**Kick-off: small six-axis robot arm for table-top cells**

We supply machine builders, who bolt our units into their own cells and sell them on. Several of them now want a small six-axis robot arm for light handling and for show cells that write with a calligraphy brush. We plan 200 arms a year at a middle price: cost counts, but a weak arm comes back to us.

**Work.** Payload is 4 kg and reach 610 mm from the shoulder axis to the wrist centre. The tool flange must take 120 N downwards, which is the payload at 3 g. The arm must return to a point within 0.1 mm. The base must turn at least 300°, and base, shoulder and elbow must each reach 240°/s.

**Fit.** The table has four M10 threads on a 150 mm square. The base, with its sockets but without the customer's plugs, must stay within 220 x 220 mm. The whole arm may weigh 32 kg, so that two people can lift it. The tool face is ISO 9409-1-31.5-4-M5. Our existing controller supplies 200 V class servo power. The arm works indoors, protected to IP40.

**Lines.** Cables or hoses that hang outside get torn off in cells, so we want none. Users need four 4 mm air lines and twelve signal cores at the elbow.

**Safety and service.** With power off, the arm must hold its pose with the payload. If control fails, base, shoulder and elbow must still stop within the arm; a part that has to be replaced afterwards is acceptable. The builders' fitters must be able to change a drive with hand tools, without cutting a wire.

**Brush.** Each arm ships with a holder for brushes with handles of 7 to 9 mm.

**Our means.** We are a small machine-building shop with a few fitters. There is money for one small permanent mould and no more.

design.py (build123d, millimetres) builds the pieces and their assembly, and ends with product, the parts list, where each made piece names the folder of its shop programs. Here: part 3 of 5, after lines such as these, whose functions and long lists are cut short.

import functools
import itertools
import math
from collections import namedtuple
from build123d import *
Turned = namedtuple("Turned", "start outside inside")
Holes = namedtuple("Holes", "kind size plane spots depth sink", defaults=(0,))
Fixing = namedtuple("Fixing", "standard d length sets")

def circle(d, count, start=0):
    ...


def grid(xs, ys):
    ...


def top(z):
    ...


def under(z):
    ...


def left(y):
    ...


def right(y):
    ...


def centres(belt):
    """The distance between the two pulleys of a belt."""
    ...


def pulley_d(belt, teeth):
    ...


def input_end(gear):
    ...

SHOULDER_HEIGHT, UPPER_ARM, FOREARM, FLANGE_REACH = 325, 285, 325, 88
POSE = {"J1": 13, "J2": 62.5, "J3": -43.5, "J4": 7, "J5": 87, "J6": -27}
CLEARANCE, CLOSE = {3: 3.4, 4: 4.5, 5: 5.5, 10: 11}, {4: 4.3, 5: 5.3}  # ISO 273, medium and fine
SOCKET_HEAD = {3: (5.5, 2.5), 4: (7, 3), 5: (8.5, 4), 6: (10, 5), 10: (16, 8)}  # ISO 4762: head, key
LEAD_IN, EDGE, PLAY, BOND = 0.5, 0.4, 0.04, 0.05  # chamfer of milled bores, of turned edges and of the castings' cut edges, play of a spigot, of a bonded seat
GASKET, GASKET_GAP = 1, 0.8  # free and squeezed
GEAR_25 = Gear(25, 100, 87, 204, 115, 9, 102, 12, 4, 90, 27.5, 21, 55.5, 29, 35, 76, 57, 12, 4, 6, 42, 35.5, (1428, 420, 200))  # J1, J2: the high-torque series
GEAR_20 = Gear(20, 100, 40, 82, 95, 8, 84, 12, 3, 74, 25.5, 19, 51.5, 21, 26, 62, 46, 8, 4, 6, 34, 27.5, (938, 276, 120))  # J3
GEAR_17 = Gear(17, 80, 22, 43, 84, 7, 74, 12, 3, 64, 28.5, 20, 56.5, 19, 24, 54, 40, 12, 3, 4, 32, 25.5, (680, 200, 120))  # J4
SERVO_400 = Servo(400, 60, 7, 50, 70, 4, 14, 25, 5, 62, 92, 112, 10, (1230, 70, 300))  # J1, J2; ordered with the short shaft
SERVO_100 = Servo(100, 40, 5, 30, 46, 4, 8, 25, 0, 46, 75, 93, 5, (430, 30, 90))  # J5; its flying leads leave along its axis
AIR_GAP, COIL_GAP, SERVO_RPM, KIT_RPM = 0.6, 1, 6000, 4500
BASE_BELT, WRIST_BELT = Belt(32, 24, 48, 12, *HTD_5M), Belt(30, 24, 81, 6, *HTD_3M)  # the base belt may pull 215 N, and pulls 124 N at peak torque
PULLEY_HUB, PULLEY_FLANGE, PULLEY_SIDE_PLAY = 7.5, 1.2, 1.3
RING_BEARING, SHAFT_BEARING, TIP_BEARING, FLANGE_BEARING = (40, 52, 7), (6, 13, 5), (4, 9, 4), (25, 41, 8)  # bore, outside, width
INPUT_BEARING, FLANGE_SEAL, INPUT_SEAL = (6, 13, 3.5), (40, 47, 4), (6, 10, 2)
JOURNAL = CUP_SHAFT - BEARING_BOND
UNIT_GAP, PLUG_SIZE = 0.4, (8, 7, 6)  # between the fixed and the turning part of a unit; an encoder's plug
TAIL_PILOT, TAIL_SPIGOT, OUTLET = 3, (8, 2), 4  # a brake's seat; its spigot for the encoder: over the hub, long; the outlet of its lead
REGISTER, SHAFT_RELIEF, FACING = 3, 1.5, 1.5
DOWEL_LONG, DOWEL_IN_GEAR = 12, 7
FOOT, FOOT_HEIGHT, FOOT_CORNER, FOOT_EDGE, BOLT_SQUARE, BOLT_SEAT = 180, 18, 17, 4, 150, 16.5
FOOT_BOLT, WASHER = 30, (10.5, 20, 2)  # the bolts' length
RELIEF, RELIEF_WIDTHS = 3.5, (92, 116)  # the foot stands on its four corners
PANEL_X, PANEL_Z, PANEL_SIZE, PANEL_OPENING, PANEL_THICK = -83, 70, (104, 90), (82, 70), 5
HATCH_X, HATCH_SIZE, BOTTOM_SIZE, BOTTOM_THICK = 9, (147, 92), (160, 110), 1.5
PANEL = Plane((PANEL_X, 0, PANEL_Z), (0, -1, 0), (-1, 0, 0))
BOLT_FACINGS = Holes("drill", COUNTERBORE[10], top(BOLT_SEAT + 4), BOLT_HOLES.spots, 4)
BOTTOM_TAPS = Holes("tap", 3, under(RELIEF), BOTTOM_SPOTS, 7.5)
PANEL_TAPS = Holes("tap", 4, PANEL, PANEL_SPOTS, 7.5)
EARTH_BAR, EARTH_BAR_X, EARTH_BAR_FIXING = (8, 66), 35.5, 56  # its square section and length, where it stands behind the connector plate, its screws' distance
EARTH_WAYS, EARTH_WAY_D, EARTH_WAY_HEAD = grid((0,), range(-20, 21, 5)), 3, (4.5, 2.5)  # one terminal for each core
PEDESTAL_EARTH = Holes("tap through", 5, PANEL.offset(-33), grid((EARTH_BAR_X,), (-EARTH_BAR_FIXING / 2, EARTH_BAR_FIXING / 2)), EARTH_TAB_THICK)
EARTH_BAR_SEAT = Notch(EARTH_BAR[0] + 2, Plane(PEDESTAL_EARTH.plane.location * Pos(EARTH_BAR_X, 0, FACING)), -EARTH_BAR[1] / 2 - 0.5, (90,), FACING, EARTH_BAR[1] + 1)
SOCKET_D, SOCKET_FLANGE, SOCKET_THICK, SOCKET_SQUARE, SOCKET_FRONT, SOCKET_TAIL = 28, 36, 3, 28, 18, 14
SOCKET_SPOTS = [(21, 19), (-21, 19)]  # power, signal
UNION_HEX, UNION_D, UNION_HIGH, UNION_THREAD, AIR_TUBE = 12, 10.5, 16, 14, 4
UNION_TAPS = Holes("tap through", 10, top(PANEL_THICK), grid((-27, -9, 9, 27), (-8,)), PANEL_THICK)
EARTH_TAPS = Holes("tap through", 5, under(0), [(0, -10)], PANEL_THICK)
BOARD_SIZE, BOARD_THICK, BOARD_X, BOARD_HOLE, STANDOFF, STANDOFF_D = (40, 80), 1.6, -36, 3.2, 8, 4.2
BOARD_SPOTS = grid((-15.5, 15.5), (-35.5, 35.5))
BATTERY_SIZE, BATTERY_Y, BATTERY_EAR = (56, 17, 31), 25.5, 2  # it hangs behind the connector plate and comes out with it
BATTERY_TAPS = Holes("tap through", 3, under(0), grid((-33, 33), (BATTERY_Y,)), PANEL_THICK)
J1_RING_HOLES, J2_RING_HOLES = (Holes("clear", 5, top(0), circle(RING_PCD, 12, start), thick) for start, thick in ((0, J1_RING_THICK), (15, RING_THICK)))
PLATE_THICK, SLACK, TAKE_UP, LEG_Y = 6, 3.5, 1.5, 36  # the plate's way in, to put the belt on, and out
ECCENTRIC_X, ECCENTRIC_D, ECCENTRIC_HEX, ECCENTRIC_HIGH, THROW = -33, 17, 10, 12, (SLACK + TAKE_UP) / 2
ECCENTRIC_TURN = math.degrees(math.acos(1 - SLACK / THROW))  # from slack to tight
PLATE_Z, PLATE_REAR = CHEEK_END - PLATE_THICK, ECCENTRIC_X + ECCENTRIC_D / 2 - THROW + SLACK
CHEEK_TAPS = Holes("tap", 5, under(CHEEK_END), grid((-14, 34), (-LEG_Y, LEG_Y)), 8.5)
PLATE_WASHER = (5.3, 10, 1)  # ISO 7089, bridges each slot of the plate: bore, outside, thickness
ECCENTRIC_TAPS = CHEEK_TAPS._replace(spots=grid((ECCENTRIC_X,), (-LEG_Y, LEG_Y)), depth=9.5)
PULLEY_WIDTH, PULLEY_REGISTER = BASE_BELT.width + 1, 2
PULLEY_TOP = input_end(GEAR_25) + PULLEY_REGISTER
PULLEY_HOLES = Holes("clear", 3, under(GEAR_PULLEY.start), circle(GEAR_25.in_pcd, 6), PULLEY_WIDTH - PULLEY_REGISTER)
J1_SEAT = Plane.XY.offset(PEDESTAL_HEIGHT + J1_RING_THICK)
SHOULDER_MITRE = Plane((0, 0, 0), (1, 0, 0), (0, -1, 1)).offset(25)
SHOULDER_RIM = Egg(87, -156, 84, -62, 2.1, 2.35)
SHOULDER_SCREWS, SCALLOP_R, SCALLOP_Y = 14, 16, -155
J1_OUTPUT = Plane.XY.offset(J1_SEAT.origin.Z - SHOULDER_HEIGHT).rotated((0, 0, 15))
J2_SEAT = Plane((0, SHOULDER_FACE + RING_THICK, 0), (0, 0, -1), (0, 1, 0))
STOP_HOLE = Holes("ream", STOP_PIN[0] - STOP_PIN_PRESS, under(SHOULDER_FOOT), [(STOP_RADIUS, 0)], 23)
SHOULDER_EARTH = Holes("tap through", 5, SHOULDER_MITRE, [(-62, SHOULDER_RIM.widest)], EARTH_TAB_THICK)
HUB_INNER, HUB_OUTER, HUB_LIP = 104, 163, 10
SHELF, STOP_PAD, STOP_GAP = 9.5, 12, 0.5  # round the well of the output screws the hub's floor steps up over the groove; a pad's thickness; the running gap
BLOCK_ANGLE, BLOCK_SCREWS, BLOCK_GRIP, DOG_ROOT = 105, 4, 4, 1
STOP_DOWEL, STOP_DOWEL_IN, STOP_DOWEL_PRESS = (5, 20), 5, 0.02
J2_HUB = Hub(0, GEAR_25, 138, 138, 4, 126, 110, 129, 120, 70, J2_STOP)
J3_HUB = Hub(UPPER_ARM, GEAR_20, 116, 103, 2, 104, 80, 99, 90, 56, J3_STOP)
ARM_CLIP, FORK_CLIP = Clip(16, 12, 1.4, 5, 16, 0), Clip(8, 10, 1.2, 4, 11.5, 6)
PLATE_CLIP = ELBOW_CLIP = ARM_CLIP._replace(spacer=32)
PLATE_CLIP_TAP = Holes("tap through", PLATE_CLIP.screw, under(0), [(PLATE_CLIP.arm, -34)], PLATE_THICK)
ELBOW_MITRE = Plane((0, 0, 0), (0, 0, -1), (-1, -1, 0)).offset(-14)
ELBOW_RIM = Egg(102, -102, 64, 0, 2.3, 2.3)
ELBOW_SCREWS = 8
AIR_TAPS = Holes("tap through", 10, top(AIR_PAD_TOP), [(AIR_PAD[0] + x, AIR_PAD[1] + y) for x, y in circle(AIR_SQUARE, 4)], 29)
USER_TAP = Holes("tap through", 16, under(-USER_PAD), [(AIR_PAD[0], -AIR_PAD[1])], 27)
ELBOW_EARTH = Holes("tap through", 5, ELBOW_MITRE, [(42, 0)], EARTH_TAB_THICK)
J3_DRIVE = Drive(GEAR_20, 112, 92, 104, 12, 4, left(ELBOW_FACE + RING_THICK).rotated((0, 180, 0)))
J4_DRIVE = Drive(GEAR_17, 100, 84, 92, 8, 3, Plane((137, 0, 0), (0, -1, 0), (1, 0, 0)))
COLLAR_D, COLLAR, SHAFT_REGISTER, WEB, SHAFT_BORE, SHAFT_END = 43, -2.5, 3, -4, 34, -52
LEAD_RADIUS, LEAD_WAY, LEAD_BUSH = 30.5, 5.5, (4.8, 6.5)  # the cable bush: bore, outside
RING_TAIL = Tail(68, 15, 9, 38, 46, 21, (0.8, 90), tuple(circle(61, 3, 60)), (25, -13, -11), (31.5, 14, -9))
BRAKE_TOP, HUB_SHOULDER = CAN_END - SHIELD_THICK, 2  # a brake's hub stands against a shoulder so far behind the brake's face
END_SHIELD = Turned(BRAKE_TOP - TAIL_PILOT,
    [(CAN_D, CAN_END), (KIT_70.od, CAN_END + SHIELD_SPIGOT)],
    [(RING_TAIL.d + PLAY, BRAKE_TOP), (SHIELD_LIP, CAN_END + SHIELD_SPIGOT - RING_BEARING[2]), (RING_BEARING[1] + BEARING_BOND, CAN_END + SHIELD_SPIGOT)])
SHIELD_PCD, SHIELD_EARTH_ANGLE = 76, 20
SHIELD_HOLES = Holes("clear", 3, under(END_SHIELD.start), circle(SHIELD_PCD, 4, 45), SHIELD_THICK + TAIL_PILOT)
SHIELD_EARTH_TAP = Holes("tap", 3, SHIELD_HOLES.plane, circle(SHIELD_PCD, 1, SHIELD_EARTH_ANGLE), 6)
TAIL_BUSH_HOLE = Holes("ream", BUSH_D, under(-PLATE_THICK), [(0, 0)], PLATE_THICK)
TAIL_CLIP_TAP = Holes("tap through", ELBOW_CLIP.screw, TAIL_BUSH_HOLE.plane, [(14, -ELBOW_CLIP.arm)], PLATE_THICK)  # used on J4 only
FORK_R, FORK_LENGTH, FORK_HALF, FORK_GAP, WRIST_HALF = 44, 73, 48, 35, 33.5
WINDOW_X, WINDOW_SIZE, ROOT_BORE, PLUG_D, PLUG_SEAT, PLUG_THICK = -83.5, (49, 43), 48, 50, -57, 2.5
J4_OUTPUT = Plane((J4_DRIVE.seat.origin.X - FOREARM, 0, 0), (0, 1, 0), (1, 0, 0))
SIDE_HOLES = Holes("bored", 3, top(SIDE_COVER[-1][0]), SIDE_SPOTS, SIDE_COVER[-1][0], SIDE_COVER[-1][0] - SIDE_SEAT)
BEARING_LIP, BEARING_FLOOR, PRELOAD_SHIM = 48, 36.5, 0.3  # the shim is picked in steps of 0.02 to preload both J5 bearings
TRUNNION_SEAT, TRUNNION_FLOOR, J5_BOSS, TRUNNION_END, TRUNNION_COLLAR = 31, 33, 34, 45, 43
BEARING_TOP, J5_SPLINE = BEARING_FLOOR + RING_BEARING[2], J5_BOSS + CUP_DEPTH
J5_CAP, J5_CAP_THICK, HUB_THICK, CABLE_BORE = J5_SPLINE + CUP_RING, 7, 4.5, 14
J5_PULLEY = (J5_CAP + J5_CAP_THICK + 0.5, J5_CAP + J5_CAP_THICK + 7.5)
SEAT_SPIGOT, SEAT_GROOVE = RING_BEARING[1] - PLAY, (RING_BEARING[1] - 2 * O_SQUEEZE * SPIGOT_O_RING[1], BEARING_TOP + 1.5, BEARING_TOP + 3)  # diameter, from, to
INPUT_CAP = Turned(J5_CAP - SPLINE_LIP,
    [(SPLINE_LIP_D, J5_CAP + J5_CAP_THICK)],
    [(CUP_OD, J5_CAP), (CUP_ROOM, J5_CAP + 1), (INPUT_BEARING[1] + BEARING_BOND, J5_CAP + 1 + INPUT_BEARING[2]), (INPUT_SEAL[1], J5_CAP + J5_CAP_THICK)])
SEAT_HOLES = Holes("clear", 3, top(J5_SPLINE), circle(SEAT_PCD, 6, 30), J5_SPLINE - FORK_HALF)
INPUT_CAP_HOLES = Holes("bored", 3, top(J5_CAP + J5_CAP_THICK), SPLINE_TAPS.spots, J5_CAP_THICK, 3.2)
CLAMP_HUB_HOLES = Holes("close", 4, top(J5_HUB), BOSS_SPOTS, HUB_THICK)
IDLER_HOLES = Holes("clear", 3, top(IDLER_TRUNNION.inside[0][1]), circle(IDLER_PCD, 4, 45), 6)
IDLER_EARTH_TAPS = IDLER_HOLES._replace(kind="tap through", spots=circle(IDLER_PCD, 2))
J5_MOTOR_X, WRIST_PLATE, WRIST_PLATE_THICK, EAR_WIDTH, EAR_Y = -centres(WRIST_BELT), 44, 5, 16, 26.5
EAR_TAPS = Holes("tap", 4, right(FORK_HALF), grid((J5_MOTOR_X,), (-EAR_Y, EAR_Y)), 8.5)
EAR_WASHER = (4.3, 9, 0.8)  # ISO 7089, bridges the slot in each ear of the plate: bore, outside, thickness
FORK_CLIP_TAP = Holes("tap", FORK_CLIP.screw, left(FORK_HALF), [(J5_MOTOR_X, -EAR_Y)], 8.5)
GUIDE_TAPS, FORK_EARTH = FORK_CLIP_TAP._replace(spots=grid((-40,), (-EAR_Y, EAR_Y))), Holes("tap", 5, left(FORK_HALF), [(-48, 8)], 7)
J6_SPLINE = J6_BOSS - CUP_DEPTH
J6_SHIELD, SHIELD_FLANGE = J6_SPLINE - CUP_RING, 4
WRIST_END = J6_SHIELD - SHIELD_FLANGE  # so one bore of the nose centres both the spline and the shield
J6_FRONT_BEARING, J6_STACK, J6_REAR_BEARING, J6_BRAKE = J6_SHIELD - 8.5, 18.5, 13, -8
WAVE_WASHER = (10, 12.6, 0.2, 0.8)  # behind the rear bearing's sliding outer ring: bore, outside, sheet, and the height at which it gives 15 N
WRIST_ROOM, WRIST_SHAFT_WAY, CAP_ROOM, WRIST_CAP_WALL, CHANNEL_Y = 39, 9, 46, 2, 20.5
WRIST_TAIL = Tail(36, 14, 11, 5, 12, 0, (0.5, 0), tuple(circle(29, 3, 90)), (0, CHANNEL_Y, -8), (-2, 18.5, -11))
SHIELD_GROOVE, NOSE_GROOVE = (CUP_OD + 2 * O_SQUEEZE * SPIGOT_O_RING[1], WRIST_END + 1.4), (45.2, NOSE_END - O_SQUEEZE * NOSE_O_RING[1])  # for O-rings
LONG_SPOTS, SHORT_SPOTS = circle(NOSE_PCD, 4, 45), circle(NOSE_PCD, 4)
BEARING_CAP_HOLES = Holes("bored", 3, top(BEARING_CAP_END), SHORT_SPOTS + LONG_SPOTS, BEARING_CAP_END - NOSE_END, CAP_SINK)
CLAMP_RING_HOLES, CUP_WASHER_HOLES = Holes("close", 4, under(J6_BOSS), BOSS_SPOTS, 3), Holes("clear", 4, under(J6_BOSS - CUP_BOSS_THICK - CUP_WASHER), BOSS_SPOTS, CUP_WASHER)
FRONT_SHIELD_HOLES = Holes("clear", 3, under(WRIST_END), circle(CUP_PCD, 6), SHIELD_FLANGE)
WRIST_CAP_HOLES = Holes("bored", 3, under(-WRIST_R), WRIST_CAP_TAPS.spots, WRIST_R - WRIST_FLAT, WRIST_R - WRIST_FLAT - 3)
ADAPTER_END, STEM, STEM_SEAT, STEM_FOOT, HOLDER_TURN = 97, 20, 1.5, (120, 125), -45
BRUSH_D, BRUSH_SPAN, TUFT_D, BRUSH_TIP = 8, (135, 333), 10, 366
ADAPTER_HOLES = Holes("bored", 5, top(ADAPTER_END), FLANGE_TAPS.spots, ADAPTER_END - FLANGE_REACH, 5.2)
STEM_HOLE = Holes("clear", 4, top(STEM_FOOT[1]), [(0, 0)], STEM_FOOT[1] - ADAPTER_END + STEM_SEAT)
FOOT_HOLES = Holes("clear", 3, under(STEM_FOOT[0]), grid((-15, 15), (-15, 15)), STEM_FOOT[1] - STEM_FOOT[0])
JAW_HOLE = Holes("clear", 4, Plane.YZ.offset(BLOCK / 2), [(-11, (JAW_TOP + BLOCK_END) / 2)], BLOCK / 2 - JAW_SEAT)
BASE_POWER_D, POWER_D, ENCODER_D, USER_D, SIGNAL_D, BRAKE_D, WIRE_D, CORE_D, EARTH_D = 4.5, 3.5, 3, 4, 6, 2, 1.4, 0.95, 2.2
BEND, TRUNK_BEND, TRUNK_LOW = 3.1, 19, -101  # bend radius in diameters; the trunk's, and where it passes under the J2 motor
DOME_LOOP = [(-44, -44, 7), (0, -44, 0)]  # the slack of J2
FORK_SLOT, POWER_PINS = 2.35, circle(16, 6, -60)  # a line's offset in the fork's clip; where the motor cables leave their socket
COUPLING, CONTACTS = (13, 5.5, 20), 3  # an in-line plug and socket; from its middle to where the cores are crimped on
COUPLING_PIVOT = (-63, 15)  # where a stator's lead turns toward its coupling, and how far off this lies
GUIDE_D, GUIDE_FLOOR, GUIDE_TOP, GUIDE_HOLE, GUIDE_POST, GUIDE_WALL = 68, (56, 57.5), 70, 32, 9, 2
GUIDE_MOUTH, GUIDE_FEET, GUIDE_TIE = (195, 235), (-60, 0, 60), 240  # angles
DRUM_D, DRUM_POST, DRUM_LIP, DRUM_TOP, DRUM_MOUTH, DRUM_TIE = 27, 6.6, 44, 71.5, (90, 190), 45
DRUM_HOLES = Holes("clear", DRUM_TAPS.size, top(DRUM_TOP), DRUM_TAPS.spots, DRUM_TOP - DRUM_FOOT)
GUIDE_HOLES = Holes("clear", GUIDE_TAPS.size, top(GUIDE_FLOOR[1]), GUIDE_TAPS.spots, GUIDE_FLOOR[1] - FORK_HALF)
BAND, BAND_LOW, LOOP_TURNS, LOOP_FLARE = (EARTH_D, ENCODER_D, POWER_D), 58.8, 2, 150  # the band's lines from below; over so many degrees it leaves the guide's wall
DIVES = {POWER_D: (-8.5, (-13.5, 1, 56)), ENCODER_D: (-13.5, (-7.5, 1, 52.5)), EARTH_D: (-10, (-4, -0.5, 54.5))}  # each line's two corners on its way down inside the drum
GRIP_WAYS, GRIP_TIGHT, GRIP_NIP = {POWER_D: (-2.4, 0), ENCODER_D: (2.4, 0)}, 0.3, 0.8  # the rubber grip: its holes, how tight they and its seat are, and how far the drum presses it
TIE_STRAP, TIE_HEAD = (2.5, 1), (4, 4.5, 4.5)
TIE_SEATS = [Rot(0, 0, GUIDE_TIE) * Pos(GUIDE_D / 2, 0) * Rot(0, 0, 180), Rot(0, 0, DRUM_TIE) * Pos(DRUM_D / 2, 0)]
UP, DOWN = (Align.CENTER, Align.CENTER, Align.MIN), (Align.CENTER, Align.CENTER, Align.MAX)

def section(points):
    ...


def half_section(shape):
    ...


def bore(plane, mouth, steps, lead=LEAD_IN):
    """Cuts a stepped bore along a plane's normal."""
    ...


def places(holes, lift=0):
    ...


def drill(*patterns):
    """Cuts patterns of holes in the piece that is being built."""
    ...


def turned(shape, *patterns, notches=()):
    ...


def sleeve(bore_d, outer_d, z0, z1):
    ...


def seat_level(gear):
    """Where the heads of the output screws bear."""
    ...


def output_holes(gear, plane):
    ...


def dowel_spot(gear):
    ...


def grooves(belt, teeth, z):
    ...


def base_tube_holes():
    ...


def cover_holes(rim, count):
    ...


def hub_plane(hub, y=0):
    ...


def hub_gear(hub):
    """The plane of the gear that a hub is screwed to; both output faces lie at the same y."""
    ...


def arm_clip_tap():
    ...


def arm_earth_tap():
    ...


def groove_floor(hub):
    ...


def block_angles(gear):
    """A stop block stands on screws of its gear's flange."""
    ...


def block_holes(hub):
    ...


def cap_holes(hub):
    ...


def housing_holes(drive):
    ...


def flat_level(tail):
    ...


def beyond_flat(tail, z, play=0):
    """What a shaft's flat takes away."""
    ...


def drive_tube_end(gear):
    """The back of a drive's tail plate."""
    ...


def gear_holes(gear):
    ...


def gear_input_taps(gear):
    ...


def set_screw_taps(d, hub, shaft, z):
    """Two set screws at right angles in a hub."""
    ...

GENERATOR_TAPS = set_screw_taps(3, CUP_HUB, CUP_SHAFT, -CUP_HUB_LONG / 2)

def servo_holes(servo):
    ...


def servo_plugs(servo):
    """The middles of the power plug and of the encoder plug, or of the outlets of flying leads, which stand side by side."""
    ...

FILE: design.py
@functools.cache
def make_servo_rotor(servo):
    steps = [(servo.shaft, 4 + UNIT_GAP - servo.stator), (servo.frame / 2, -servo.flange - 4 - UNIT_GAP), (servo.shaft, servo.reach)]
    with BuildPart() as rotor:
        revolve(half_section(Turned(1 - servo.brake, steps, [(0, servo.reach)])), Axis.Z)
        if servo.key:  # DIN 6885
            with BuildSketch(Plane.YZ):
                with Locations((0, servo.reach - 12)):
                    SlotOverall(20, servo.key, rotation=90)
            extrude(amount=servo.shaft / 2 + 2)
    return rotor.part


def pulley_hub(servo, belt):
    """The hub of a motor's pulley: its diameter and where it begins and ends, from the belt's middle."""
    z = -(belt.width + PULLEY_SIDE_PLAY) / 2 - PULLEY_FLANGE
    return servo.shaft + 10, z - PULLEY_HUB, z


def motor_pulley_taps(servo, belt):
    d, z0, z1 = pulley_hub(servo, belt)
    return set_screw_taps(4, d, servo.shaft, (z0 + z1) / 2)


@functools.cache
def make_motor_pulley(servo, belt):
    (hub, z0, z1), d, half = pulley_hub(servo, belt), pulley_d(belt, belt.driver), (belt.width + PULLEY_SIDE_PLAY) / 2
    with BuildPart() as pulley:
        revolve(half_section(Turned(z0, [(hub, z1), (d + 4, -half), (d, half), (d + 4, -z1)], [(servo.shaft, -z1)])), Axis.Z)
        extrude(grooves(belt, belt.driver, half), -2 * half, mode=Mode.SUBTRACT)
        drill(*motor_pulley_taps(servo, belt))
        if servo.key:
            Box(servo.shaft / 2 + 2.3, servo.key, -2 * z0, align=(Align.MIN, Align.CENTER, Align.CENTER), mode=Mode.SUBTRACT)
    return pulley.part


def belt_sizes(belt):
    """Pitch radii, the slant of the straight runs, and their length."""
    r1, r2 = belt.driven * belt.pitch / math.tau, belt.driver * belt.pitch / math.tau
    slant = math.asin((r1 - r2) / centres(belt))
    return r1, r2, slant, centres(belt) * math.cos(slant)


def belt_point(belt, s, h):
    """The point s along a belt, clockwise from the top of the driven pulley, and h outside its pitch line."""
    r1, r2, a, run = belt_sizes(belt)
    wrap, c = r2 * (math.pi - 2 * a), centres(belt)
    if s < run:
        return (r1 + h) * math.sin(a) + s * math.cos(a), (r1 + h) * math.cos(a) - s * math.sin(a)
    if s < run + wrap:
        return c + (r2 + h) * math.sin(a + (s - run) / r2), (r2 + h) * math.cos(a + (s - run) / r2)
    s -= run + wrap
    if s < run:
        return c + (r2 + h) * math.sin(a) - s * math.cos(a), -(r2 + h) * math.cos(a) - s * math.sin(a)
    return (r1 + h) * math.sin(a - (s - run) / r1), -(r1 + h) * math.cos(a - (s - run) / r1)


def belt_phases(belt):
    """How the driven and the driving pulley stand, so that their grooves take the belt's teeth."""
    r1, r2, a, run = belt_sizes(belt)
    return [Rot(0, 0, math.degrees(math.pi / 2 - a + turn)) for turn in (belt.pitch / 2 / r1, (run - belt.pitch / 2) / r2)]


@functools.cache
def make_belt(belt):
    r1, r2, a, run = belt_sizes(belt)
    tooth = [(-u, depth) for u, depth in belt.tooth] + list(belt.tooth[::-1])
    (x1, y1), (x2, y2) = belt_point(belt, 0, belt.back), belt_point(belt, run, belt.back)
    with BuildPart() as loop:
        with BuildSketch():
            with BuildLine():
                Line((x1, y1), (x2, y2))
                ThreePointArc((x2, y2), (centres(belt) + r2 + belt.back, 0), (x2, -y2))
                Line((x2, -y2), (x1, -y1))
                ThreePointArc((x1, -y1), (-r1 - belt.back, 0), (x1, y1))
            make_face()
            Polygon(*[belt_point(belt, (k + 0.5) * belt.pitch + u, -belt.land - depth) for k in range(belt.teeth) for u, depth in tooth][::-1], align=None, mode=Mode.SUBTRACT)
        extrude(amount=belt.width / 2, both=True)
    return loop.part


@functools.cache
def make_stator(kit):
    coil_od, coil_id = kit.od - 2 * kit.rim, kit.gap_d + 2.6
    with BuildPart() as stator:
        revolve(half_section(Turned(-kit.coil, [(coil_od, 0), (kit.od, kit.stack), (coil_od, kit.stack + kit.coil)],
            [(coil_id, 0), (kit.gap_d, kit.stack), (coil_id, kit.stack + kit.coil)])), Axis.Z)
        with Locations((0, 0, -kit.coil), (0, 0, kit.stack + kit.coil)):  # between the coils
            with PolarLocations((coil_od + coil_id) / 4, 18, 10):
                Box(coil_od - coil_id, 1, kit.coil, mode=Mode.SUBTRACT)
    return stator.part


@functools.cache
def make_magnet_rotor(kit):
    return sleeve(kit.bore, kit.gap_d - 2 * AIR_GAP, -2, kit.stack + 2)


def tail_holes(tail, long):
    return Holes("clear", 3, under(-long), tail.spots, long)


def tail_ring(tail, shape, plug, size, *patterns):
    """The fixed part of a brake or an encoder; a hollow one is notched for the motor's leads."""
    with BuildPart() as ring:
        revolve(half_section(shape), Axis.Z)
        drill(tail_holes(tail, -shape.start), *patterns)
        if tail.way:
            with BuildSketch():
                with Locations((LEAD_RADIUS + LEAD_WAY, 0)):
                    SlotCenterToCenter(2 * LEAD_WAY, LEAD_WAY)
            extrude(amount=shape.start, mode=Mode.SUBTRACT)
        with Locations(plug):
            Box(*size)
    return ring.part


def encoder_tap(tail):
    """The set screw of an encoder's ring bears on the shaft's flat."""
    plane = Plane((0, 0, 4.2 - tail.encoder), (0, 0, 1), Vector(1, 0, 0).rotate(Axis.Z, tail.flat[1]))
    return Holes("tap through", 3, plane.offset(tail.hub / 2), [(0, 0)], (tail.hub - tail.shaft) / 2 + 0.5)


@functools.cache
def make_brake_coil(tail):
    way, (over, long) = tail.hub + 2 * UNIT_GAP, TAIL_SPIGOT
    shape = Turned(-tail.brake - long, [(tail.hub + over - PLAY, -tail.brake), (tail.d, 0)], [(way, -11), (way + 8, -8), (way, 0)])
    return tail_ring(tail, shape, tail.outlet, [OUTLET] * 3)


@functools.cache
def make_brake_disc(tail):
    """Its hub is driven by the shaft's flat, and lies between the shaft's shoulder and the encoder's ring."""
    with BuildPart() as disc:
        revolve(half_section(Turned(-tail.brake, [(tail.hub, UNIT_GAP - 11), (tail.hub + 8, -8 - UNIT_GAP), (tail.hub, -HUB_SHOULDER)], [(tail.shaft + PLAY, -HUB_SHOULDER)])), Axis.Z)
        extrude(beyond_flat(tail, -tail.brake, PLAY), tail.brake - HUB_SHOULDER)
    return disc.part


@functools.cache
def make_encoder_head(tail):
    (over, long), tap, wall = TAIL_SPIGOT, encoder_tap(tail), (tail.d - tail.hub) / 2
    shape = Turned(-tail.encoder, [(tail.d, 0)], [(tail.way, 1.5 - tail.encoder), (tail.hub + 2 * UNIT_GAP, -long - 0.2), (tail.hub + over, 0)])
    return tail_ring(tail, shape, tail.plug, PLUG_SIZE, tap._replace(kind="clear", plane=tap.plane.offset(wall), depth=wall))


@functools.cache
def make_encoder_ring(tail):
    return turned(Turned(2 - tail.encoder, [(tail.hub, 0)], [(tail.shaft + PLAY, 0)]), encoder_tap(tail))


@functools.cache
def make_bearing_ring(size, inner):
    """A ring of a large bearing; its row of balls or rollers is drawn as a ridge on the inner ring."""
    d, outer_d, width = size
    r, rim, h = (d + outer_d) / 4 + (-UNIT_GAP if inner else UNIT_GAP) / 2, (d if inner else outer_d) / 2, width / 5
    with BuildPart() as ring:
        revolve(section([(rim, 0), (r, 0), (r, width / 2 - h), (r + h, width / 2), (r, width / 2 + h), (r, width), (rim, width)]), Axis.Z)
        chamfer([e for e in ring.edges().filter_by(GeomType.CIRCLE) if abs(e.radius - rim) < 0.01], 0.3)
    return ring.part


def inner_ring_d(size):
    return size[0] + 0.32 * (size[1] - size[0])


@functools.cache
def make_small_bearing_ring(size, inner):
    d, outer_d, width = size
    return sleeve(d, inner_ring_d(size), 0, width) if inner else sleeve(inner_ring_d(size) + UNIT_GAP, outer_d, 0, width)


@functools.cache
def make_shaft_bearing_ring(inner):
    """The balls, which carry the wave washer's preload, are drawn as a ridge on the outer ring that runs in the inner ring's groove."""
    plain, r, z = make_small_bearing_ring(SHAFT_BEARING, inner), (inner_ring_d(SHAFT_BEARING) + (0 if inner else UNIT_GAP)) / 2, SHAFT_BEARING[2] / 2
    with BuildPart() as ring:
        add(plain)
        revolve(section([(r - UNIT_GAP, z), (r + UNIT_GAP, z - 2 * UNIT_GAP), (r + UNIT_GAP, z + 2 * UNIT_GAP)]), Axis.Z, mode=Mode.SUBTRACT if inner else Mode.ADD)
    return ring.part


def make_lip_seal(size):
    d, outer_d, width = size
    return turned(Turned(0, [(outer_d, width)], [(outer_d - 0.6 * width, 0.7 * width), (d - 0.3, width)]))


def make_wave_washer():
    *rims, sheet, high = WAVE_WASHER
    waves = [(high - sheet) / 2 * (1 + math.cos(3 * math.tau * k / 36)) for k in range(36)]
    edges = [Edge.make_spline([(x, y, z) for (x, y), z in zip(circle(d, len(waves)), waves)], periodic=True) for d in rims]
    with BuildPart() as washer:
        extrude(Face.make_surface_from_curves(*edges), sheet, dir=(0, 0, 1))
    return washer.part


def make_o_ring(bore_d, cord):
    with BuildPart() as ring:
        Torus((bore_d + cord) / 2, cord / 2)
    return ring.part


def make_dowel(d, long):
    return turned(Turned(0, [(0.8 * d, 0.1 * d, d), (d, long - 0.1 * d), (d, long, 0.8 * d)], [(0, long)]))


def hexagon(flats, z):
    with BuildSketch(top(z)) as outline:
        RegularPolygon(flats / 2, 6, major_radius=False)
    return outline.sketch


@functools.cache
def make_screw(standard, d, length):
    head, key = SOCKET_HEAD[d]
    steps = {
        "ISO4762": [(d, 0), (head, d)],
        "ISO7380": [(d, 0), (1.9 * d, 0.1 * d), (1.9 * d, 0.55 * d, 0.9 * d)],
        "ISO10642": [(d, -0.62 * d), (d, 0, 2.24 * d)],
        "ISO4026": [(d, 0)],
    }[standard]
    high = steps[-1][1]
    with BuildPart() as screw:
        revolve(half_section(Turned(-length, steps, [(0, high)])), Axis.Z)
        extrude(hexagon(key if standard == "ISO4762" else d / 2, high), -0.45 * d, mode=Mode.SUBTRACT)
    return screw.part


@functools.cache
def make_air_union():
    with BuildPart() as union:
        extrude(hexagon(UNION_HEX, 0), 7)
        revolve(half_section(Turned(-UNION_THREAD, [(UNION_TAPS.size, 0), (UNION_D, UNION_HIGH - 3), (7, UNION_HIGH - 1.5), (UNION_D - 1, UNION_HIGH)], [(0, UNION_HIGH)])), Axis.Z)
        bore(Plane.XY, UNION_HIGH, [(AIR_TUBE, 4), (2.5, -UNION_THREAD)], 0.3)
        bore(under(0), UNION_THREAD, [(AIR_TUBE, 2)], 0.3)
    return union.part


SOCKET_HOLES = Holes("clear", 3, top(SOCKET_THICK), grid(*[(-SOCKET_SQUARE / 2, SOCKET_SQUARE / 2)] * 2), SOCKET_THICK)


@functools.cache
def make_panel_socket():
    with BuildPart() as socket:
        with BuildSketch():
            RectangleRounded(SOCKET_FLANGE, SOCKET_FLANGE, 4)
        extrude(amount=SOCKET_THICK)
        revolve(half_section(Turned(-SOCKET_TAIL, [(SOCKET_D, SOCKET_FRONT)], [(0, 8), (SOCKET_D - 4, SOCKET_FRONT)])), Axis.Z)
        with Locations((0, SOCKET_D / 2 - 2, SOCKET_FRONT)):  # the key
            Box(3, 3, SOCKET_FRONT - 8, align=DOWN)
        drill(SOCKET_HOLES)
    return socket.part


USER_TAIL = 15


def make_user_socket():
    return turned(Turned(-USER_TAIL, [(USER_TAP.size, 0), (20, 4)], [(0, -5), (12, 4)]))  # M12, A-coded


LUG_THICK, LUG_BARREL = 0.8, (3, 3, 7)


def lug_top(d):
    """Where the wire leaves the lug for a screw of d."""
    return Vector(d + 2, 0, LUG_BARREL[2])


@functools.cache
def make_earth_lug(d):
    with BuildPart() as lug:
        with BuildSketch():
            Circle(d)
            Rectangle(lug_top(d).X, LUG_BARREL[1], align=(Align.MIN, Align.CENTER))
            Circle(d / 2 + 0.15, mode=Mode.SUBTRACT)
        extrude(amount=LUG_THICK)
        with Locations(lug_top(d)):
            Box(*LUG_BARREL, align=DOWN)
    return lug.part


def make_earth_bar():
    """Each way is open from both sides up to its screw; the screws are drawn as part of the bar."""
    side, long = EARTH_BAR
    with BuildPart() as bar:
        with BuildSketch():
            SlotOverall(long, side, rotation=90)
        extrude(amount=side)
        with Locations(*[(x, y, side) for x, y in EARTH_WAYS]):
            Cylinder(EARTH_WAY_HEAD[0] / 2, EARTH_WAY_HEAD[1], align=UP)
        drill(*[Holes("drill", EARTH_WAY_D, Plane((way * side / 2, 0, side / 2), (0, 0, 1), (way, 0, 0)), EARTH_WAYS, (side - EARTH_WAY_D) / 2) for way in (-1, 1)],
            Holes("clear", PEDESTAL_EARTH.size, top(side), [(0, y) for x, y in PEDESTAL_EARTH.spots], side))
    return bar.part


def make_battery():
    with BuildPart() as battery:
        Box(*BATTERY_SIZE, align=UP)
        fillet(battery.edges().filter_by(Axis.X).group_by(Axis.Z)[-1], 7)
        with BuildSketch():
            SlotCenterToCenter(2 * BATTERY_TAPS.spots[1][0], 10)
        extrude(amount=BATTERY_EAR)
        drill(Holes("clear", 3, top(BATTERY_EAR), [(x, 0) for x, y in BATTERY_TAPS.spots], BATTERY_EAR))
    return battery.part


@functools.cache
def make_bush(size, long):
    return turned(Turned(-long, [(size[1] - BOND, 0), (size[1] + 1.5, 1)], [(size[0], 1)]))


def make_idler_bush():
    """As it is before it is squeezed; the slits through which the lines go in aren't drawn."""
    with BuildPart() as grip:
        with BuildSketch(top(TRUNNION_SEAT)):
            Circle((CABLE_BORE + GRIP_TIGHT) / 2)
            for d, spot in GRIP_WAYS.items():
                with Locations(spot):
                    Circle((d - GRIP_TIGHT) / 2, mode=Mode.SUBTRACT)
        extrude(amount=IDLER_HOLES.depth + GRIP_NIP)
    return grip.part


def make_cable_tie():
    """Drawn tight round a wall and the band, into whose lines it presses."""
    (wide, thick), back, high = TIE_STRAP, -GUIDE_WALL - PLAY, BAND_LOW + sum(BAND)
    window = [(back, BAND_LOW), (BAND[0] - GRIP_TIGHT, BAND_LOW), (BAND[-1], high), (back, high)]
    with BuildPart() as tie:
        with BuildSketch(Plane.XZ):
            Polygon(*window, align=None)
            offset(amount=thick)
            Polygon(*window, align=None, mode=Mode.SUBTRACT)
        extrude(amount=wide / 2, both=True)
        with Locations((back - TIE_HEAD[0] / 2, 0, (BAND_LOW + high) / 2)):
            Box(*TIE_HEAD)
    return tie.part


@functools.cache
def make_coupling():
    wide, thick, long = COUPLING
    with BuildPart() as coupling:
        Box(wide, thick, long / 2, align=UP)
        Box(wide - 1.5, thick - 0.5, long / 2, align=DOWN)
        with Locations((0, thick / 2, 0)):
            Box(4, 2, long / 2)
        with Locations(top(long / 2), under(-long / 2)):
            Hole(USER_D / 2, long / 2 - CONTACTS)
    return coupling.part


def clip_legs(clip):
    return 2 * clip.band + 0.2


def clip_middle(clip):
    """The middle of a clip's loop, from the face that its spacer stands on."""
    return Vector(-clip.arm, 0, clip.spacer + clip.band + clip.d / 2)


@functools.cache
def make_clip(clip):
    with BuildPart() as band:
        with BuildSketch(Plane.XZ):
            with Locations((-clip.arm, clip.spacer)):
                Rectangle(clip.arm + clip.width / 2, clip_legs(clip), align=(Align.MIN, Align.MIN))
            with Locations((-clip.arm, clip_middle(clip).Z)):
                Circle(clip.d / 2 + clip.band)
                Circle(clip.d / 2, mode=Mode.SUBTRACT)
        extrude(amount=clip.width / 2, both=True)
        Hole(CLEARANCE[clip.screw] / 2)
    return band.part


@functools.cache
def make_clip_spacer(clip):
    return sleeve(clip.screw + 0.3, 2 * clip.screw, 0, clip.spacer)


def make_brush_handle():
    return turned(Turned(BRUSH_SPAN[0], [(BRUSH_D, BRUSH_SPAN[1])], [(0, BRUSH_SPAN[1])]))


def make_brush_tuft():
    return turned(Turned(BRUSH_SPAN[1], [(BRUSH_D, BRUSH_SPAN[1] + 10, TUFT_D), (TUFT_D, BRUSH_TIP, 1)], [(0, BRUSH_TIP)]))


# ======== Where the links and drives stand ========

BASE = Pos(0, 0, FOOT_BOLT - WASHER[2] - BOLT_SEAT)  # the table's top; the foot bolts reach into it, down to z = 0
SHOULDER = BASE * Rot(0, 0, POSE["J1"]) * Pos(0, 0, SHOULDER_HEIGHT)
ARM = SHOULDER * Rot(0, POSE["J2"], 0)
ELBOW = ARM * Pos(0, 0, UPPER_ARM) * Rot(0, POSE["J3"], 0)
FORK = ELBOW * Rot(POSE["J4"], 0, 0) * Pos(FOREARM, 0, 0)
WRIST = FORK * Rot(0, POSE["J5"] + 90, 0)
FLANGE = WRIST * Rot(0, 0, POSE["J6"])
HOLDER = FLANGE * Rot(0, 0, HOLDER_TURN)
LINKS = {"base": BASE, "shoulder": SHOULDER, "upper arm": ARM, "elbow": ELBOW, "forearm": FORK, "wrist": WRIST, "flange": FLANGE}

BOTTOM, CONNECTORS = BASE * Pos(0, 0, RELIEF - BOTTOM_THICK), BASE * PANEL.offset(GASKET_GAP).location
BOARD = BOTTOM * Pos(BOARD_X, 0, STANDOFF)
SOCKETS = [CONNECTORS * Pos(x, y, PANEL_THICK) for x, y in SOCKET_SPOTS]
BASE_UNIONS, ELBOW_UNIONS = [CONNECTORS * place for place in places(UNION_TAPS)], [ELBOW * place for place in places(AIR_TAPS)]
BATTERY, USER_SOCKET = CONNECTORS * BATTERY_TAPS.plane.location * Pos(0, BATTERY_Y), ELBOW * places(USER_TAP)[0]

# J1 and J2: the gear's seat, its output, its input, the servo, its rotor and its pulley
BELT_Z, WRIST_BELT_Z = PULLEY_TOP - PULLEY_WIDTH / 2, sum(J5_PULLEY) / 2
SEATS = [BASE * J1_SEAT.location, SHOULDER * J2_SEAT.location]
OUTPUTS = [SHOULDER * J1_OUTPUT.location, ARM * hub_gear(J2_HUB).location]
INPUTS = [seat * belt_phases(BASE_BELT)[0] for seat in SEATS]
SERVOS = [seat * Pos(centres(BASE_BELT), 0, PLATE_Z) for seat in SEATS]
ROTORS = [servo * belt_phases(BASE_BELT)[1] for servo in SERVOS]
PULLEYS = [rotor * Pos(0, 0, BELT_Z - PLATE_Z) for rotor in ROTORS]
ECCENTRICS = [[seat * place * Rot(0, 0, -ECCENTRIC_TURN) for place in places(ECCENTRIC_TAPS)] for seat in SEATS]

# J3 and J4: the gear's seat, its output, its input end, the brake, the encoder and what lies behind it
J3, J4 = ELBOW * J3_DRIVE.seat.location, ELBOW * J4_DRIVE.seat.location
J3_OUT, J4_OUT = ARM * hub_gear(J3_HUB).location, FORK * J4_OUTPUT.location
CANS = [J3 * Pos(0, 0, input_end(GEAR_20)), J4 * Pos(0, 0, input_end(GEAR_17))]
BRAKES = [can * Pos(0, 0, BRAKE_TOP) for can in CANS]
ENCODERS = [brake * Pos(0, 0, -RING_TAIL.brake) for brake in BRAKES]
TAIL_PLATES = [encoder * Pos(0, 0, -RING_TAIL.encoder) for encoder in ENCODERS]
TUBE_BUSHES = [[plate * TAIL_BUSH_HOLE.plane.location, out * Pos(0, 0, seat_level(gear))] for plate, out, gear in zip(TAIL_PLATES, (J3_OUT, J4_OUT), (GEAR_20, GEAR_17))]
DOWELS = [out * Pos(*dowel_spot(gear), gear.face - DOWEL_IN_GEAR) for out, gear in zip((*OUTPUTS, J3_OUT, J4_OUT), (GEAR_25, GEAR_25, GEAR_20, GEAR_17))]

# J5 and J6
PRONGS, TRUNNIONS = ([link * side(0).location for side in (right, left)] for link in (FORK, WRIST))
J5_BELT = PRONGS[0] * Rot(0, 0, 180)
J5_INPUT = J5_BELT * belt_phases(WRIST_BELT)[0]
J5_SERVO = PRONGS[0] * Pos(J5_MOTOR_X, 0, FORK_HALF) * Rot(0, 0, -90)
J5_PULLEY_PLACE = J5_BELT * Pos(centres(WRIST_BELT), 0, WRIST_BELT_Z) * belt_phases(WRIST_BELT)[1]
J5_GENERATOR, J6_CUP = J5_INPUT * Pos(0, 0, J5_SPLINE), under(J6_SPLINE).location
J6_TAIL = [WRIST * Pos(0, 0, J6_BRAKE), WRIST * Pos(0, 0, J6_BRAKE - WRIST_TAIL.brake)]
J5_INPUT_BEARING = PRONGS[0] * Pos(0, 0, INPUT_CAP.inside[1][1])
SHAFT_BEARINGS = [WRIST * Pos(0, 0, J6_FRONT_BEARING), WRIST * Pos(0, 0, J6_REAR_BEARING - SHAFT_BEARING[2])]
INPUT_SEALS = [PRONGS[0] * Pos(0, 0, J5_CAP + J5_CAP_THICK - INPUT_SEAL[2]), WRIST * under(J6_SHIELD - 1).location]
SPIGOT_O_RINGS = [PRONGS[0] * Pos(0, 0, sum(SEAT_GROOVE[1:]) / 2), WRIST * Pos(0, 0, (WRIST_END + SHIELD_GROOVE[1]) / 2)]
RING_BEARINGS = [can * Pos(0, 0, END_SHIELD.inside[1][1]) for can in CANS] + [prong * Pos(0, 0, BEARING_FLOOR) for prong in PRONGS]

SHOULDER_COVER, ELBOW_COVER = SHOULDER * SHOULDER_MITRE.offset(GASKET_GAP).location, ELBOW * ELBOW_MITRE.offset(GASKET_GAP).location
CAPS = [ARM * hub_plane(hub, HUB_OUTER).location for hub in (J2_HUB, J3_HUB)]
SIDE_COVERS = [prong * Pos(0, 0, FORK_HALF + GASKET_GAP) for prong in PRONGS]
BLOCKS = [seat * Rot(0, 0, BLOCK_ANGLE) for seat in (SEATS[1], J3)]
STOP_PADS = [[ARM * groove_floor(hub).offset(-STOP_PAD / 2).location * Rot(0, 0, angle) * Rot(over, 0, 0) for angle, over in zip(hub.stop.sweep, (180, 0))] for hub in (J2_HUB, J3_HUB)]
STOP_DOWELS = [block * Pos(gear.pcd / 2, 0, -STOP_DOWEL_IN) for block, gear in zip(BLOCKS, (GEAR_25, GEAR_20))]
STOP = SHOULDER * places(STOP_HOLE)[0]

# The harness is clamped on both sides of every joint
PEDESTAL_CLAMP, SHOULDER_CLAMP = (seat * Pos(0, 0, PLATE_Z) * places(PLATE_CLIP_TAP)[0] * Rot(0, 0, turn) for seat, turn in zip(SEATS, (0, 90)))
ARM_CLAMP, ELBOW_CLAMP = ARM * places(arm_clip_tap())[0], TAIL_PLATES[1] * places(TAIL_CLIP_TAP)[0] * Rot(0, 0, -90)
FORK_CLAMP, TIES = FORK * places(FORK_CLIP_TAP)[0] * Rot(0, 0, -90), [frame * seat for frame, seat in zip((PRONGS[1], TRUNNIONS[1]), TIE_SEATS)]
FORK_LINE = (FORK.inverse() * FORK_CLAMP * Pos(clip_middle(FORK_CLIP))).position
MOTOR_COUPLINGS = ([BASE * Pos(-35, 12, z) * Rot(90, 0, 0) for z in (76, 84, 92, 100)]  # in the pedestal, and at the motors of J3 to J6
    + [can * Pos(LEAD_RADIUS, 0, COUPLING_PIVOT[0]) * Rot(0, tilt, 90) * Pos(0, 0, -COUPLING_PIVOT[1]) for can, tilt in zip(CANS, (0, -33))]
    + [FORK * Pos(-65, FORK_LINE.Y + 4.5, -8) * Rot(5, 0, 0), FORK * Pos(-56, FORK_LINE.Y, FORK_LINE.Z + FORK_SLOT) * Rot(0, 90, 90)])
SIGNAL_COUPLINGS = [SOCKETS[1] * Pos(-4, 5, -SOCKET_TAIL - 12), FORK * Pos(-65, FORK_LINE.Y - 4, -8) * Rot(-4, 0, 0)]  # of the user cable, and of the J5 encoder
BAR = BASE * EARTH_BAR_SEAT.plane.offset(-FACING).location
EARTHS = [link * places(tap)[0] * Rot(0, 0, turn)
    for link, tap, turn in ((CONNECTORS, EARTH_TAPS, 90), (SHOULDER, SHOULDER_EARTH, 0), (ARM, arm_earth_tap(), -90), (ELBOW, ELBOW_EARTH, 180), (FORK, FORK_EARTH, 90))]
J6_EARTH, WRIST_EARTH = (TRUNNIONS[1] * place * Rot(0, 0, turn) for place, turn in zip(places(IDLER_EARTH_TAPS), (90, -90)))
STATOR_EARTHS = [can * places(SHIELD_EARTH_TAP)[0] * Rot(0, 0, SHIELD_EARTH_ANGLE - 90) for can in CANS] + [J6_EARTH]
SQUEEZE = Pos(0, 0, -(GASKET + GASKET_GAP) / 2)  # a gasket, from its cover


# ======== Screws: each set goes in at one step, on one body ========
# Socket head screws are class 12.9 and go in with medium thread locker, which also seals those of the cup gears' grease rooms.
# Those of the side covers go in dry and have a nylon patch, since liquid locker cracks ABS.
# The jaw's screw is brass, and the earth screws are locked by their toothed lugs. The covers are bonded by their screws, whose countersinks stay bare.
# The flanges of the gears carry torque by friction and by their dowels, and are put together degreased.

def screws(length, holes, frames, bodies, standard="ISO4762", lift=0):
    frames = frames if isinstance(frames, list) else [frames]
    patterns, bodies = (more if isinstance(more, list) else [more] * len(frames) for more in (holes, bodies))
    sets = [(body, [frame * place for place in places(holes, lift - holes.sink)]) for body, frame, holes in zip(bodies, frames, patterns)]
    return Fixing(standard, patterns[0].size, length, sets)


def beside_block(gear):
    """The screws of a gear's flange but those that hold its stop block."""
    holes, first = gear_holes(gear), round((BLOCK_ANGLE + block_angles(gear)[0]) * gear.count / 360)
    return holes._replace(spots=holes.spots[:first] + holes.spots[first + BLOCK_SCREWS:])


def clip_hole(clip):
    return single(clip.screw, clip.spacer + clip_legs(clip))


def single(d, z):
    """One screw whose head bears z above a frame's origin."""
    return Holes("clear", d, top(z), [(0, 0)], z)


def tip_on_flat(tail, length):
    """Where the set screw of an encoder's ring stands."""
    tap = encoder_tap(tail)
    return tap._replace(plane=tap.plane.offset(flat_level(tail) + length - tail.hub / 2))


def set_screws(length, taps, shaft, frames, bodies):
    """Set screws with their tips on a shaft."""
    sets = [(body, [frame * Plane((0, 0, tap.plane.origin.Z), z_dir=tap.plane.z_dir).offset(shaft / 2 + length).location]) for body, frame in zip(bodies, frames) for tap in taps]
    return Fixing("ISO4026", taps[0].size, length, sets)


CARRIERS = ["base", "shoulder"]
FIXINGS = {
    "Foot bolt": screws(FOOT_BOLT, BOLT_FACINGS._replace(size=10, plane=top(BOLT_SEAT)), BASE, "base", lift=WASHER[2]),
    "Bottom screw": screws(6, BOTTOM_TAPS, BASE, "base", "ISO7380", BOTTOM_THICK),
    "Board screw": screws(6, Holes("clear", 3, top(BOARD_THICK), BOARD_SPOTS, BOARD_THICK), BOARD, "base"),
    "Battery screw": screws(6, BATTERY_TAPS, CONNECTORS, "base", lift=BATTERY_EAR),
    "Panel screw": screws(12, PANEL_TAPS, BASE, "base", lift=GASKET_GAP + PANEL_THICK),
    "Socket screw": screws(8, SOCKET_HOLES, SOCKETS, "base"),
    "Earth screw": screws(6, single(5, LUG_THICK), EARTHS, ["base", "shoulder", "upper arm", "elbow", "forearm"]),
    "Earth bar screw": screws(16, PEDESTAL_EARTH, BASE, "base", lift=EARTH_BAR[0]),
    "Wrist earth screw": screws(6, single(3, LUG_THICK), WRIST_EARTH, "wrist"),
    "Stator earth screw": screws(5, single(3, LUG_THICK), STATOR_EARTHS, ["elbow", "elbow", "wrist"]),
    "J1 ring screw": screws(20, J1_RING_HOLES, SEATS[0], "base"),
    "J2 ring screw": screws(16, J2_RING_HOLES, SEATS[1], "shoulder"),
    "Base gear screw": screws(16, [gear_holes(GEAR_25), beside_block(GEAR_25)], SEATS, CARRIERS),
    "J2 stop screw": screws(20, block_holes(J2_HUB), BLOCKS[0], "shoulder"),
    "Base output screw": screws(16, base_tube_holes(), OUTPUTS, ["shoulder", "upper arm"]),
    "Pulley screw": screws(16, PULLEY_HOLES, INPUTS, ["J1 input", "J2 input"]),
    "Plate screw": screws(14, CHEEK_TAPS, SEATS, CARRIERS, lift=PLATE_THICK + PLATE_WASHER[2]),
    "Eccentric screw": screws(20, ECCENTRIC_TAPS, SEATS, CARRIERS, lift=ECCENTRIC_HIGH),
    "Base servo screw": screws(12, servo_holes(SERVO_400), SERVOS, CARRIERS),
    "Base pulley set screw": set_screws(5, motor_pulley_taps(SERVO_400, BASE_BELT), SERVO_400.shaft, PULLEYS, ["J1 motor", "J2 motor"]),
    "Pedestal clip screw": screws(40, clip_hole(PLATE_CLIP), PEDESTAL_CLAMP, "base"),
    "Shoulder clip screw": screws(40, clip_hole(PLATE_CLIP), SHOULDER_CLAMP, "shoulder"),
    "Elbow clip screw": screws(40, clip_hole(ELBOW_CLIP), ELBOW_CLAMP, "elbow"),
    "Shoulder cover screw": screws(10, cover_holes(SHOULDER_RIM, SHOULDER_SCREWS), SHOULDER_COVER, "shoulder", "ISO10642"),
    "J2 cap screw": screws(8, cap_holes(J2_HUB), CAPS[0], "upper arm", "ISO10642"),
    "J3 cap screw": screws(8, cap_holes(J3_HUB), CAPS[1], "upper arm", "ISO10642"),
    "Arm clip screw": screws(10, clip_hole(ARM_CLIP), ARM_CLAMP, "upper arm"),
    "J3 housing screw": screws(14, housing_holes(J3_DRIVE), J3, "elbow"),
    "J4 housing screw": screws(12, housing_holes(J4_DRIVE), J4, "elbow"),
    "J3 gear screw": screws(14, beside_block(GEAR_20), J3, "elbow"),
    "J3 stop screw": screws(18, block_holes(J3_HUB), BLOCKS[1], "elbow"),
    "J4 gear screw": screws(12, gear_holes(GEAR_17), J4, "elbow"),
    "J3 output screw": screws(14, output_holes(GEAR_20, Plane.XY), J3_OUT, "upper arm"),
    "J4 output screw": screws(12, output_holes(GEAR_17, Plane.XY), J4_OUT, "forearm"),
    "J3 shaft screw": screws(8, gear_input_taps(GEAR_20), J3, "J3 rotor", lift=-WEB),
    "J4 shaft screw": screws(8, gear_input_taps(GEAR_17), J4, "J4 rotor", lift=-WEB),
    "Shield screw": screws(16, SHIELD_HOLES, CANS, "elbow"),
    "Ring brake screw": screws(35, tail_holes(RING_TAIL, PLATE_THICK), TAIL_PLATES, "elbow"),
    "Encoder set screw": screws(4, [tip_on_flat(tail, 4) for tail in (RING_TAIL, RING_TAIL, WRIST_TAIL)], [*ENCODERS, J6_TAIL[1]], ["J3 rotor", "J4 rotor", "J6 rotor"], "ISO4026"),
    "Elbow cover screw": screws(10, cover_holes(ELBOW_RIM, ELBOW_SCREWS), ELBOW_COVER, "elbow", "ISO10642"),
    "Seat screw": screws(10, SEAT_HOLES, PRONGS, "forearm"),
    "Clamp hub screw": screws(18, CLAMP_HUB_HOLES, TRUNNIONS[0], "wrist"),
    "Idler screw": screws(12, IDLER_HOLES, TRUNNIONS[1], "wrist"),
    "Input cap screw": screws(16, INPUT_CAP_HOLES, PRONGS[0], "forearm"),
    "Generator set screw": set_screws(4, GENERATOR_TAPS, JOURNAL, [J5_GENERATOR, WRIST * J6_CUP], ["J5 input", "J6 rotor"]),
    "Wrist servo screw": screws(10, servo_holes(SERVO_100), J5_SERVO, "forearm"),
    "Wrist pulley set screw": set_screws(5, motor_pulley_taps(SERVO_100, WRIST_BELT), SERVO_100.shaft, [J5_PULLEY_PLACE], ["J5 motor"]),
    "Wrist plate screw": screws(12, EAR_TAPS, FORK, "forearm", lift=WRIST_PLATE_THICK + EAR_WASHER[2]),
    "Fork clip screw": screws(16, clip_hole(FORK_CLIP), FORK_CLAMP, "forearm"),
    "Loop guide screw": screws(16, GUIDE_HOLES, PRONGS[1], "forearm"),
    "Cable drum screw": screws(40, DRUM_HOLES, TRUNNIONS[1], "wrist"),
    "Side cover screw": screws(10, SIDE_HOLES, SIDE_COVERS, "forearm"),
    "Flange hub screw": screws(14, CUP_WASHER_HOLES, FLANGE, "flange"),
    "Bearing cap screw": screws(10, BEARING_CAP_HOLES._replace(spots=SHORT_SPOTS), WRIST, "wrist"),
    "Nose screw": screws(50, BEARING_CAP_HOLES._replace(spots=LONG_SPOTS), WRIST, "wrist"),
    "Front shield screw": screws(16, FRONT_SHIELD_HOLES, WRIST, "wrist"),
    "Wrist brake screw": screws(30, tail_holes(WRIST_TAIL, WRIST_TAIL.encoder), J6_TAIL[1], "wrist"),
    "Wrist cap screw": screws(8, WRIST_CAP_HOLES, WRIST, "wrist"),
    "Adapter screw": screws(10, ADAPTER_HOLES, FLANGE, "flange"),
    "Stem screw": screws(40, STEM_HOLE, HOLDER, "flange"),
    "Block screw": screws(10, FOOT_HOLES, HOLDER, "flange"),
    "Jaw screw": screws(30, JAW_HOLE, HOLDER, "flange"),
}
BRIGHT = {"Foot bolt": "zinc steel", "J1 ring screw": "zinc steel", "J2 ring screw": "zinc steel", "J3 housing screw": "zinc steel", "Jaw screw": "brass"}


def fitted(name):
    """Every screw of a name, in its place."""
    standard, d, length, sets = FIXINGS[name]
    return [place * make_screw(standard, d, length) for body, spots in sets for place in spots]


def screw_sets(name):
    """The body, the copies and the first place of each set of a name."""
    sets = FIXINGS[name].sets
    numbers = itertools.count(1)
    return [(body, [f"{name}-{next(numbers)}" for _ in spots], spots[0]) for body, spots in sets]


# ======== Harness ========

def at(frame, *point):
    return (frame * Pos(*point)).position


def along(frame, *way):
    return at(frame, *way) - frame.position


def on(link, *points):
    """Corners of a cable's way on a link: in the link's own coordinates, or Vectors that are in place."""
    return [(link, p if isinstance(p, Vector) else at(LINKS[link], *p)) for p in points]


def rounded(corners, radius):
    """Body, point and direction at both ends of a way and round each of its bends."""
    heads = [(b - a).normalized() for (_, a), (_, b) in zip(corners, corners[1:])]
    way = [(*corners[0], heads[0])]
    for (body, corner), u, v in zip(corners[1:], heads, heads[1:]):
        half = math.radians(u.get_angle(v)) / 2
        if half < 0.04:
            way.append((body, corner, (u + v).normalized()))
            continue
        reach, middle = radius * math.tan(half), corner + (v - u).normalized() * radius * (1 / math.cos(half) - 1)
        way += [(body, corner - u * reach, u), *([(body, middle, (u + v).normalized())] if half > 0.4 else []), (body, corner + v * reach, v)]
    return way + [(*corners[-1], heads[-1])]


def clip_end(frame, clip, way):
    """Where the trunk leaves a clip, on the side way of its own y axis."""
    return at(frame, *(clip_middle(clip) + Vector(0, way * clip.width / 2, 0)))


@functools.cache
def trunk_sections():
    """The trunk from clip to clip. Each section takes the twist of one joint: J1 and J2 over 0.3 m, J3 over 0.4 m."""
    low, shoulder, arm = clip_end(PEDESTAL_CLAMP, PLATE_CLIP, -1), clip_end(SHOULDER_CLAMP, PLATE_CLIP, 1), clip_end(ARM_CLAMP, ARM_CLIP, -1)
    x, y, z = at(SHOULDER.inverse(), *shoulder)
    level = at(ARM.inverse(), *arm).Y
    sections = [
        on("base", low, Vector(0, 0, low.Z), at(SEATS[0], 0, 0, PLATE_Z)) + on("shoulder", (0, 0, TRUNK_LOW), (x, y, TRUNK_LOW), shoulder),
        on("shoulder", shoulder, (x, y, z + TRUNK_BEND + 2), *DOME_LOOP, at(SEATS[1], 0, 0, PLATE_Z)) + on("upper arm", (0, level, 0), arm),
        on("upper arm", arm, (0, level, UPPER_ARM)) + on("elbow", at(TUBE_BUSHES[0][0], 0, 0, 0), clip_end(ELBOW_CLAMP, ELBOW_CLIP, 1)),
    ]
    return [rounded(corners, TRUNK_BEND) for corners in sections]


def in_trunk(slot, first, last):
    """The way of one line through the trunk's sections from first to last."""
    way, side, before = [], Vector(slot[0], 0, slot[1]), Vector(0, -1, 0)
    for k, section in enumerate(trunk_sections()[:last + 1]):
        for body, point, head in section[k != first:]:
            side, before = side - (before + head) * side.dot(head) / (1 + before.dot(head)), head
            way += [(body, point + side, head)] * (k >= first)
    return way


def cable(d, finish, way):
    return {"d": d, "finish": finish, "through": [[body, [round(c, 2) for c in point], [round(c, 3) for c in head]] for body, point, head in way]}


def lead(d, finish, corners):
    return cable(d, finish, rounded(corners, BEND * d))


def trunk_cable(d, finish, slot, start, before, after, end, first=0, last=2):
    """A line that joins the trunk from the corners start, and leaves it by the corners end; it runs straight for before and after."""
    trunk = in_trunk(slot, first, last)
    (body, entry, head), (link, leave, way) = trunk[0], trunk[-1]
    feed = rounded(on(body, *start, entry - head * before, entry), BEND * d)
    return cable(d, finish, feed[:-1] + trunk + rounded(on(link, leave, leave + way * after) + end, BEND * d)[1:])


def lengths(line):
    """A line as its lengths from plug to plug: each ends on the contacts of the couplings that lie in its way."""
    ways = [line["through"][:1]]
    for start, end in itertools.pairwise(line["through"]):
        a, b = Vector(start[1]), Vector(end[1])
        for middle in (coupling.position for coupling in MOTOR_COUPLINGS + SIGNAL_COUPLINGS):
            if (middle - a).length + (b - middle).length < (b - a).length + 0.01:
                head = (b - a).normalized()
                ways[-1].append((start[0], middle - head * CONTACTS, head))
                ways.append([(end[0], middle + head * CONTACTS, head)])
        ways[-1].append(end)
    return [cable(line["d"], line["finish"], way) for way in ways]


def toward(frame, point, way, straight):
    """The last two corners of a line that ends at a point of a frame, which it leaves along way."""
    return [at(frame, *(Vector(point) + Vector(way) * straight)), at(frame, *point)]


def passing(coupling, *heights):
    return [at(coupling, 0, 0, z) for z in heights]


def at_socket(k, x, y, straight):
    return toward(SOCKETS[k], (x, y, -SOCKET_TAIL), (0, 0, -1), straight)[::-1]


def at_lug(k, straight):
    return toward(EARTHS[k], lug_top(5), (0, 0, 1), straight)


def at_servo(k, plug, straight):
    return toward(SERVOS[k], servo_plugs(SERVO_400)[plug] - Vector(PLUG_SIZE[1], 0, 0), (-1, 0, 0), straight)


def through_j4(dome, angle, out):
    """One of the wrist's five lines, from a corner in the elbow's dome through the J4 tube and the left window into the fork's clip."""
    u, v = circle(2 * FORK_SLOT, 1, angle)[0]
    window, y, z = WINDOW_X - WINDOW_SIZE[0] / 2 + 3.3, FORK_LINE.Y + u, FORK_LINE.Z + v
    tube = [dome, (dome[0], u, v), (J4_DRIVE.seat.origin.X + drive_tube_end(GEAR_17), u, v)]
    mouth = at(FORK * Rot(-POSE["J4"], 0, 0), J4_OUTPUT.origin.X + seat_level(GEAR_17) + 16, u, v)
    return on("elbow", *tube) + on("forearm", mouth, (window, 12 + u, out), (window, y, out), (FORK_LINE.X - 10, y, z))


def band_level(d):
    return BAND_LOW + sum(BAND[:BAND.index(d)]) + d / 2


def into_guide(d):
    """The last two corners of a line that comes in at the guide's mouth, as far as its tie."""
    return on("forearm", *toward(TIES[0], (d / 2, 0, band_level(d)), (0, 1, 0), 5))


def past_coupling(d, side):
    return on("forearm", (GUIDE_TAPS.spots[0][0], FORK_LINE.Y, FORK_LINE.Z + side * FORK_SLOT)) + into_guide(d)


def through_grip(d, high, end):
    """The corners of a J6 line from high over the grip to its end in the wrist's channel."""
    x = GRIP_WAYS[d][0]
    return [(x, high, 0), (x, CHANNEL_Y, 0), (x, CHANNEL_Y, end)]


def round_j5(line, end):
    """Carries a line on from the guide's tie: round the loop, past the drum's tie, and down inside the drum to the corners end."""
    d, tie = line["d"], POSE["J5"] + 90 + DRUM_TIE + 360 * LOOP_TURNS
    level, inner, (x, dive) = band_level(d), (DRUM_D + d) / 2, DIVES[d]

    def point(angle):
        wound, flare = inner + (POWER_D + TIE_STRAP[1]) * (tie - angle) / 360, math.cos(math.pi / 2 * min(1, (angle - GUIDE_TIE) / LOOP_FLARE)) ** 2
        return at(PRONGS[1] * Rot(0, 0, angle), wound + flare * ((GUIDE_D - d) / 2 - wound), 0, level)

    angles = range(GUIDE_TIE + 30, tie - 15, 30)
    loop = [("forearm" if angle < (GUIDE_TIE + tie) / 2 else "wrist", point(angle), (point(angle + 1) - point(angle - 1)).normalized()) for angle in angles]
    mouth = TRUNNIONS[1] * Pos(0, inner, level)
    inside = rounded(on("wrist", mouth.position, at(mouth, x, 0, 0), at(TRUNNIONS[1], *dive), *end), BEND * d)
    return cable(d, line["finish"], line["through"] + loop + [("wrist", point(tie), along(TIES[1], 0, 1, 0))] + inside)
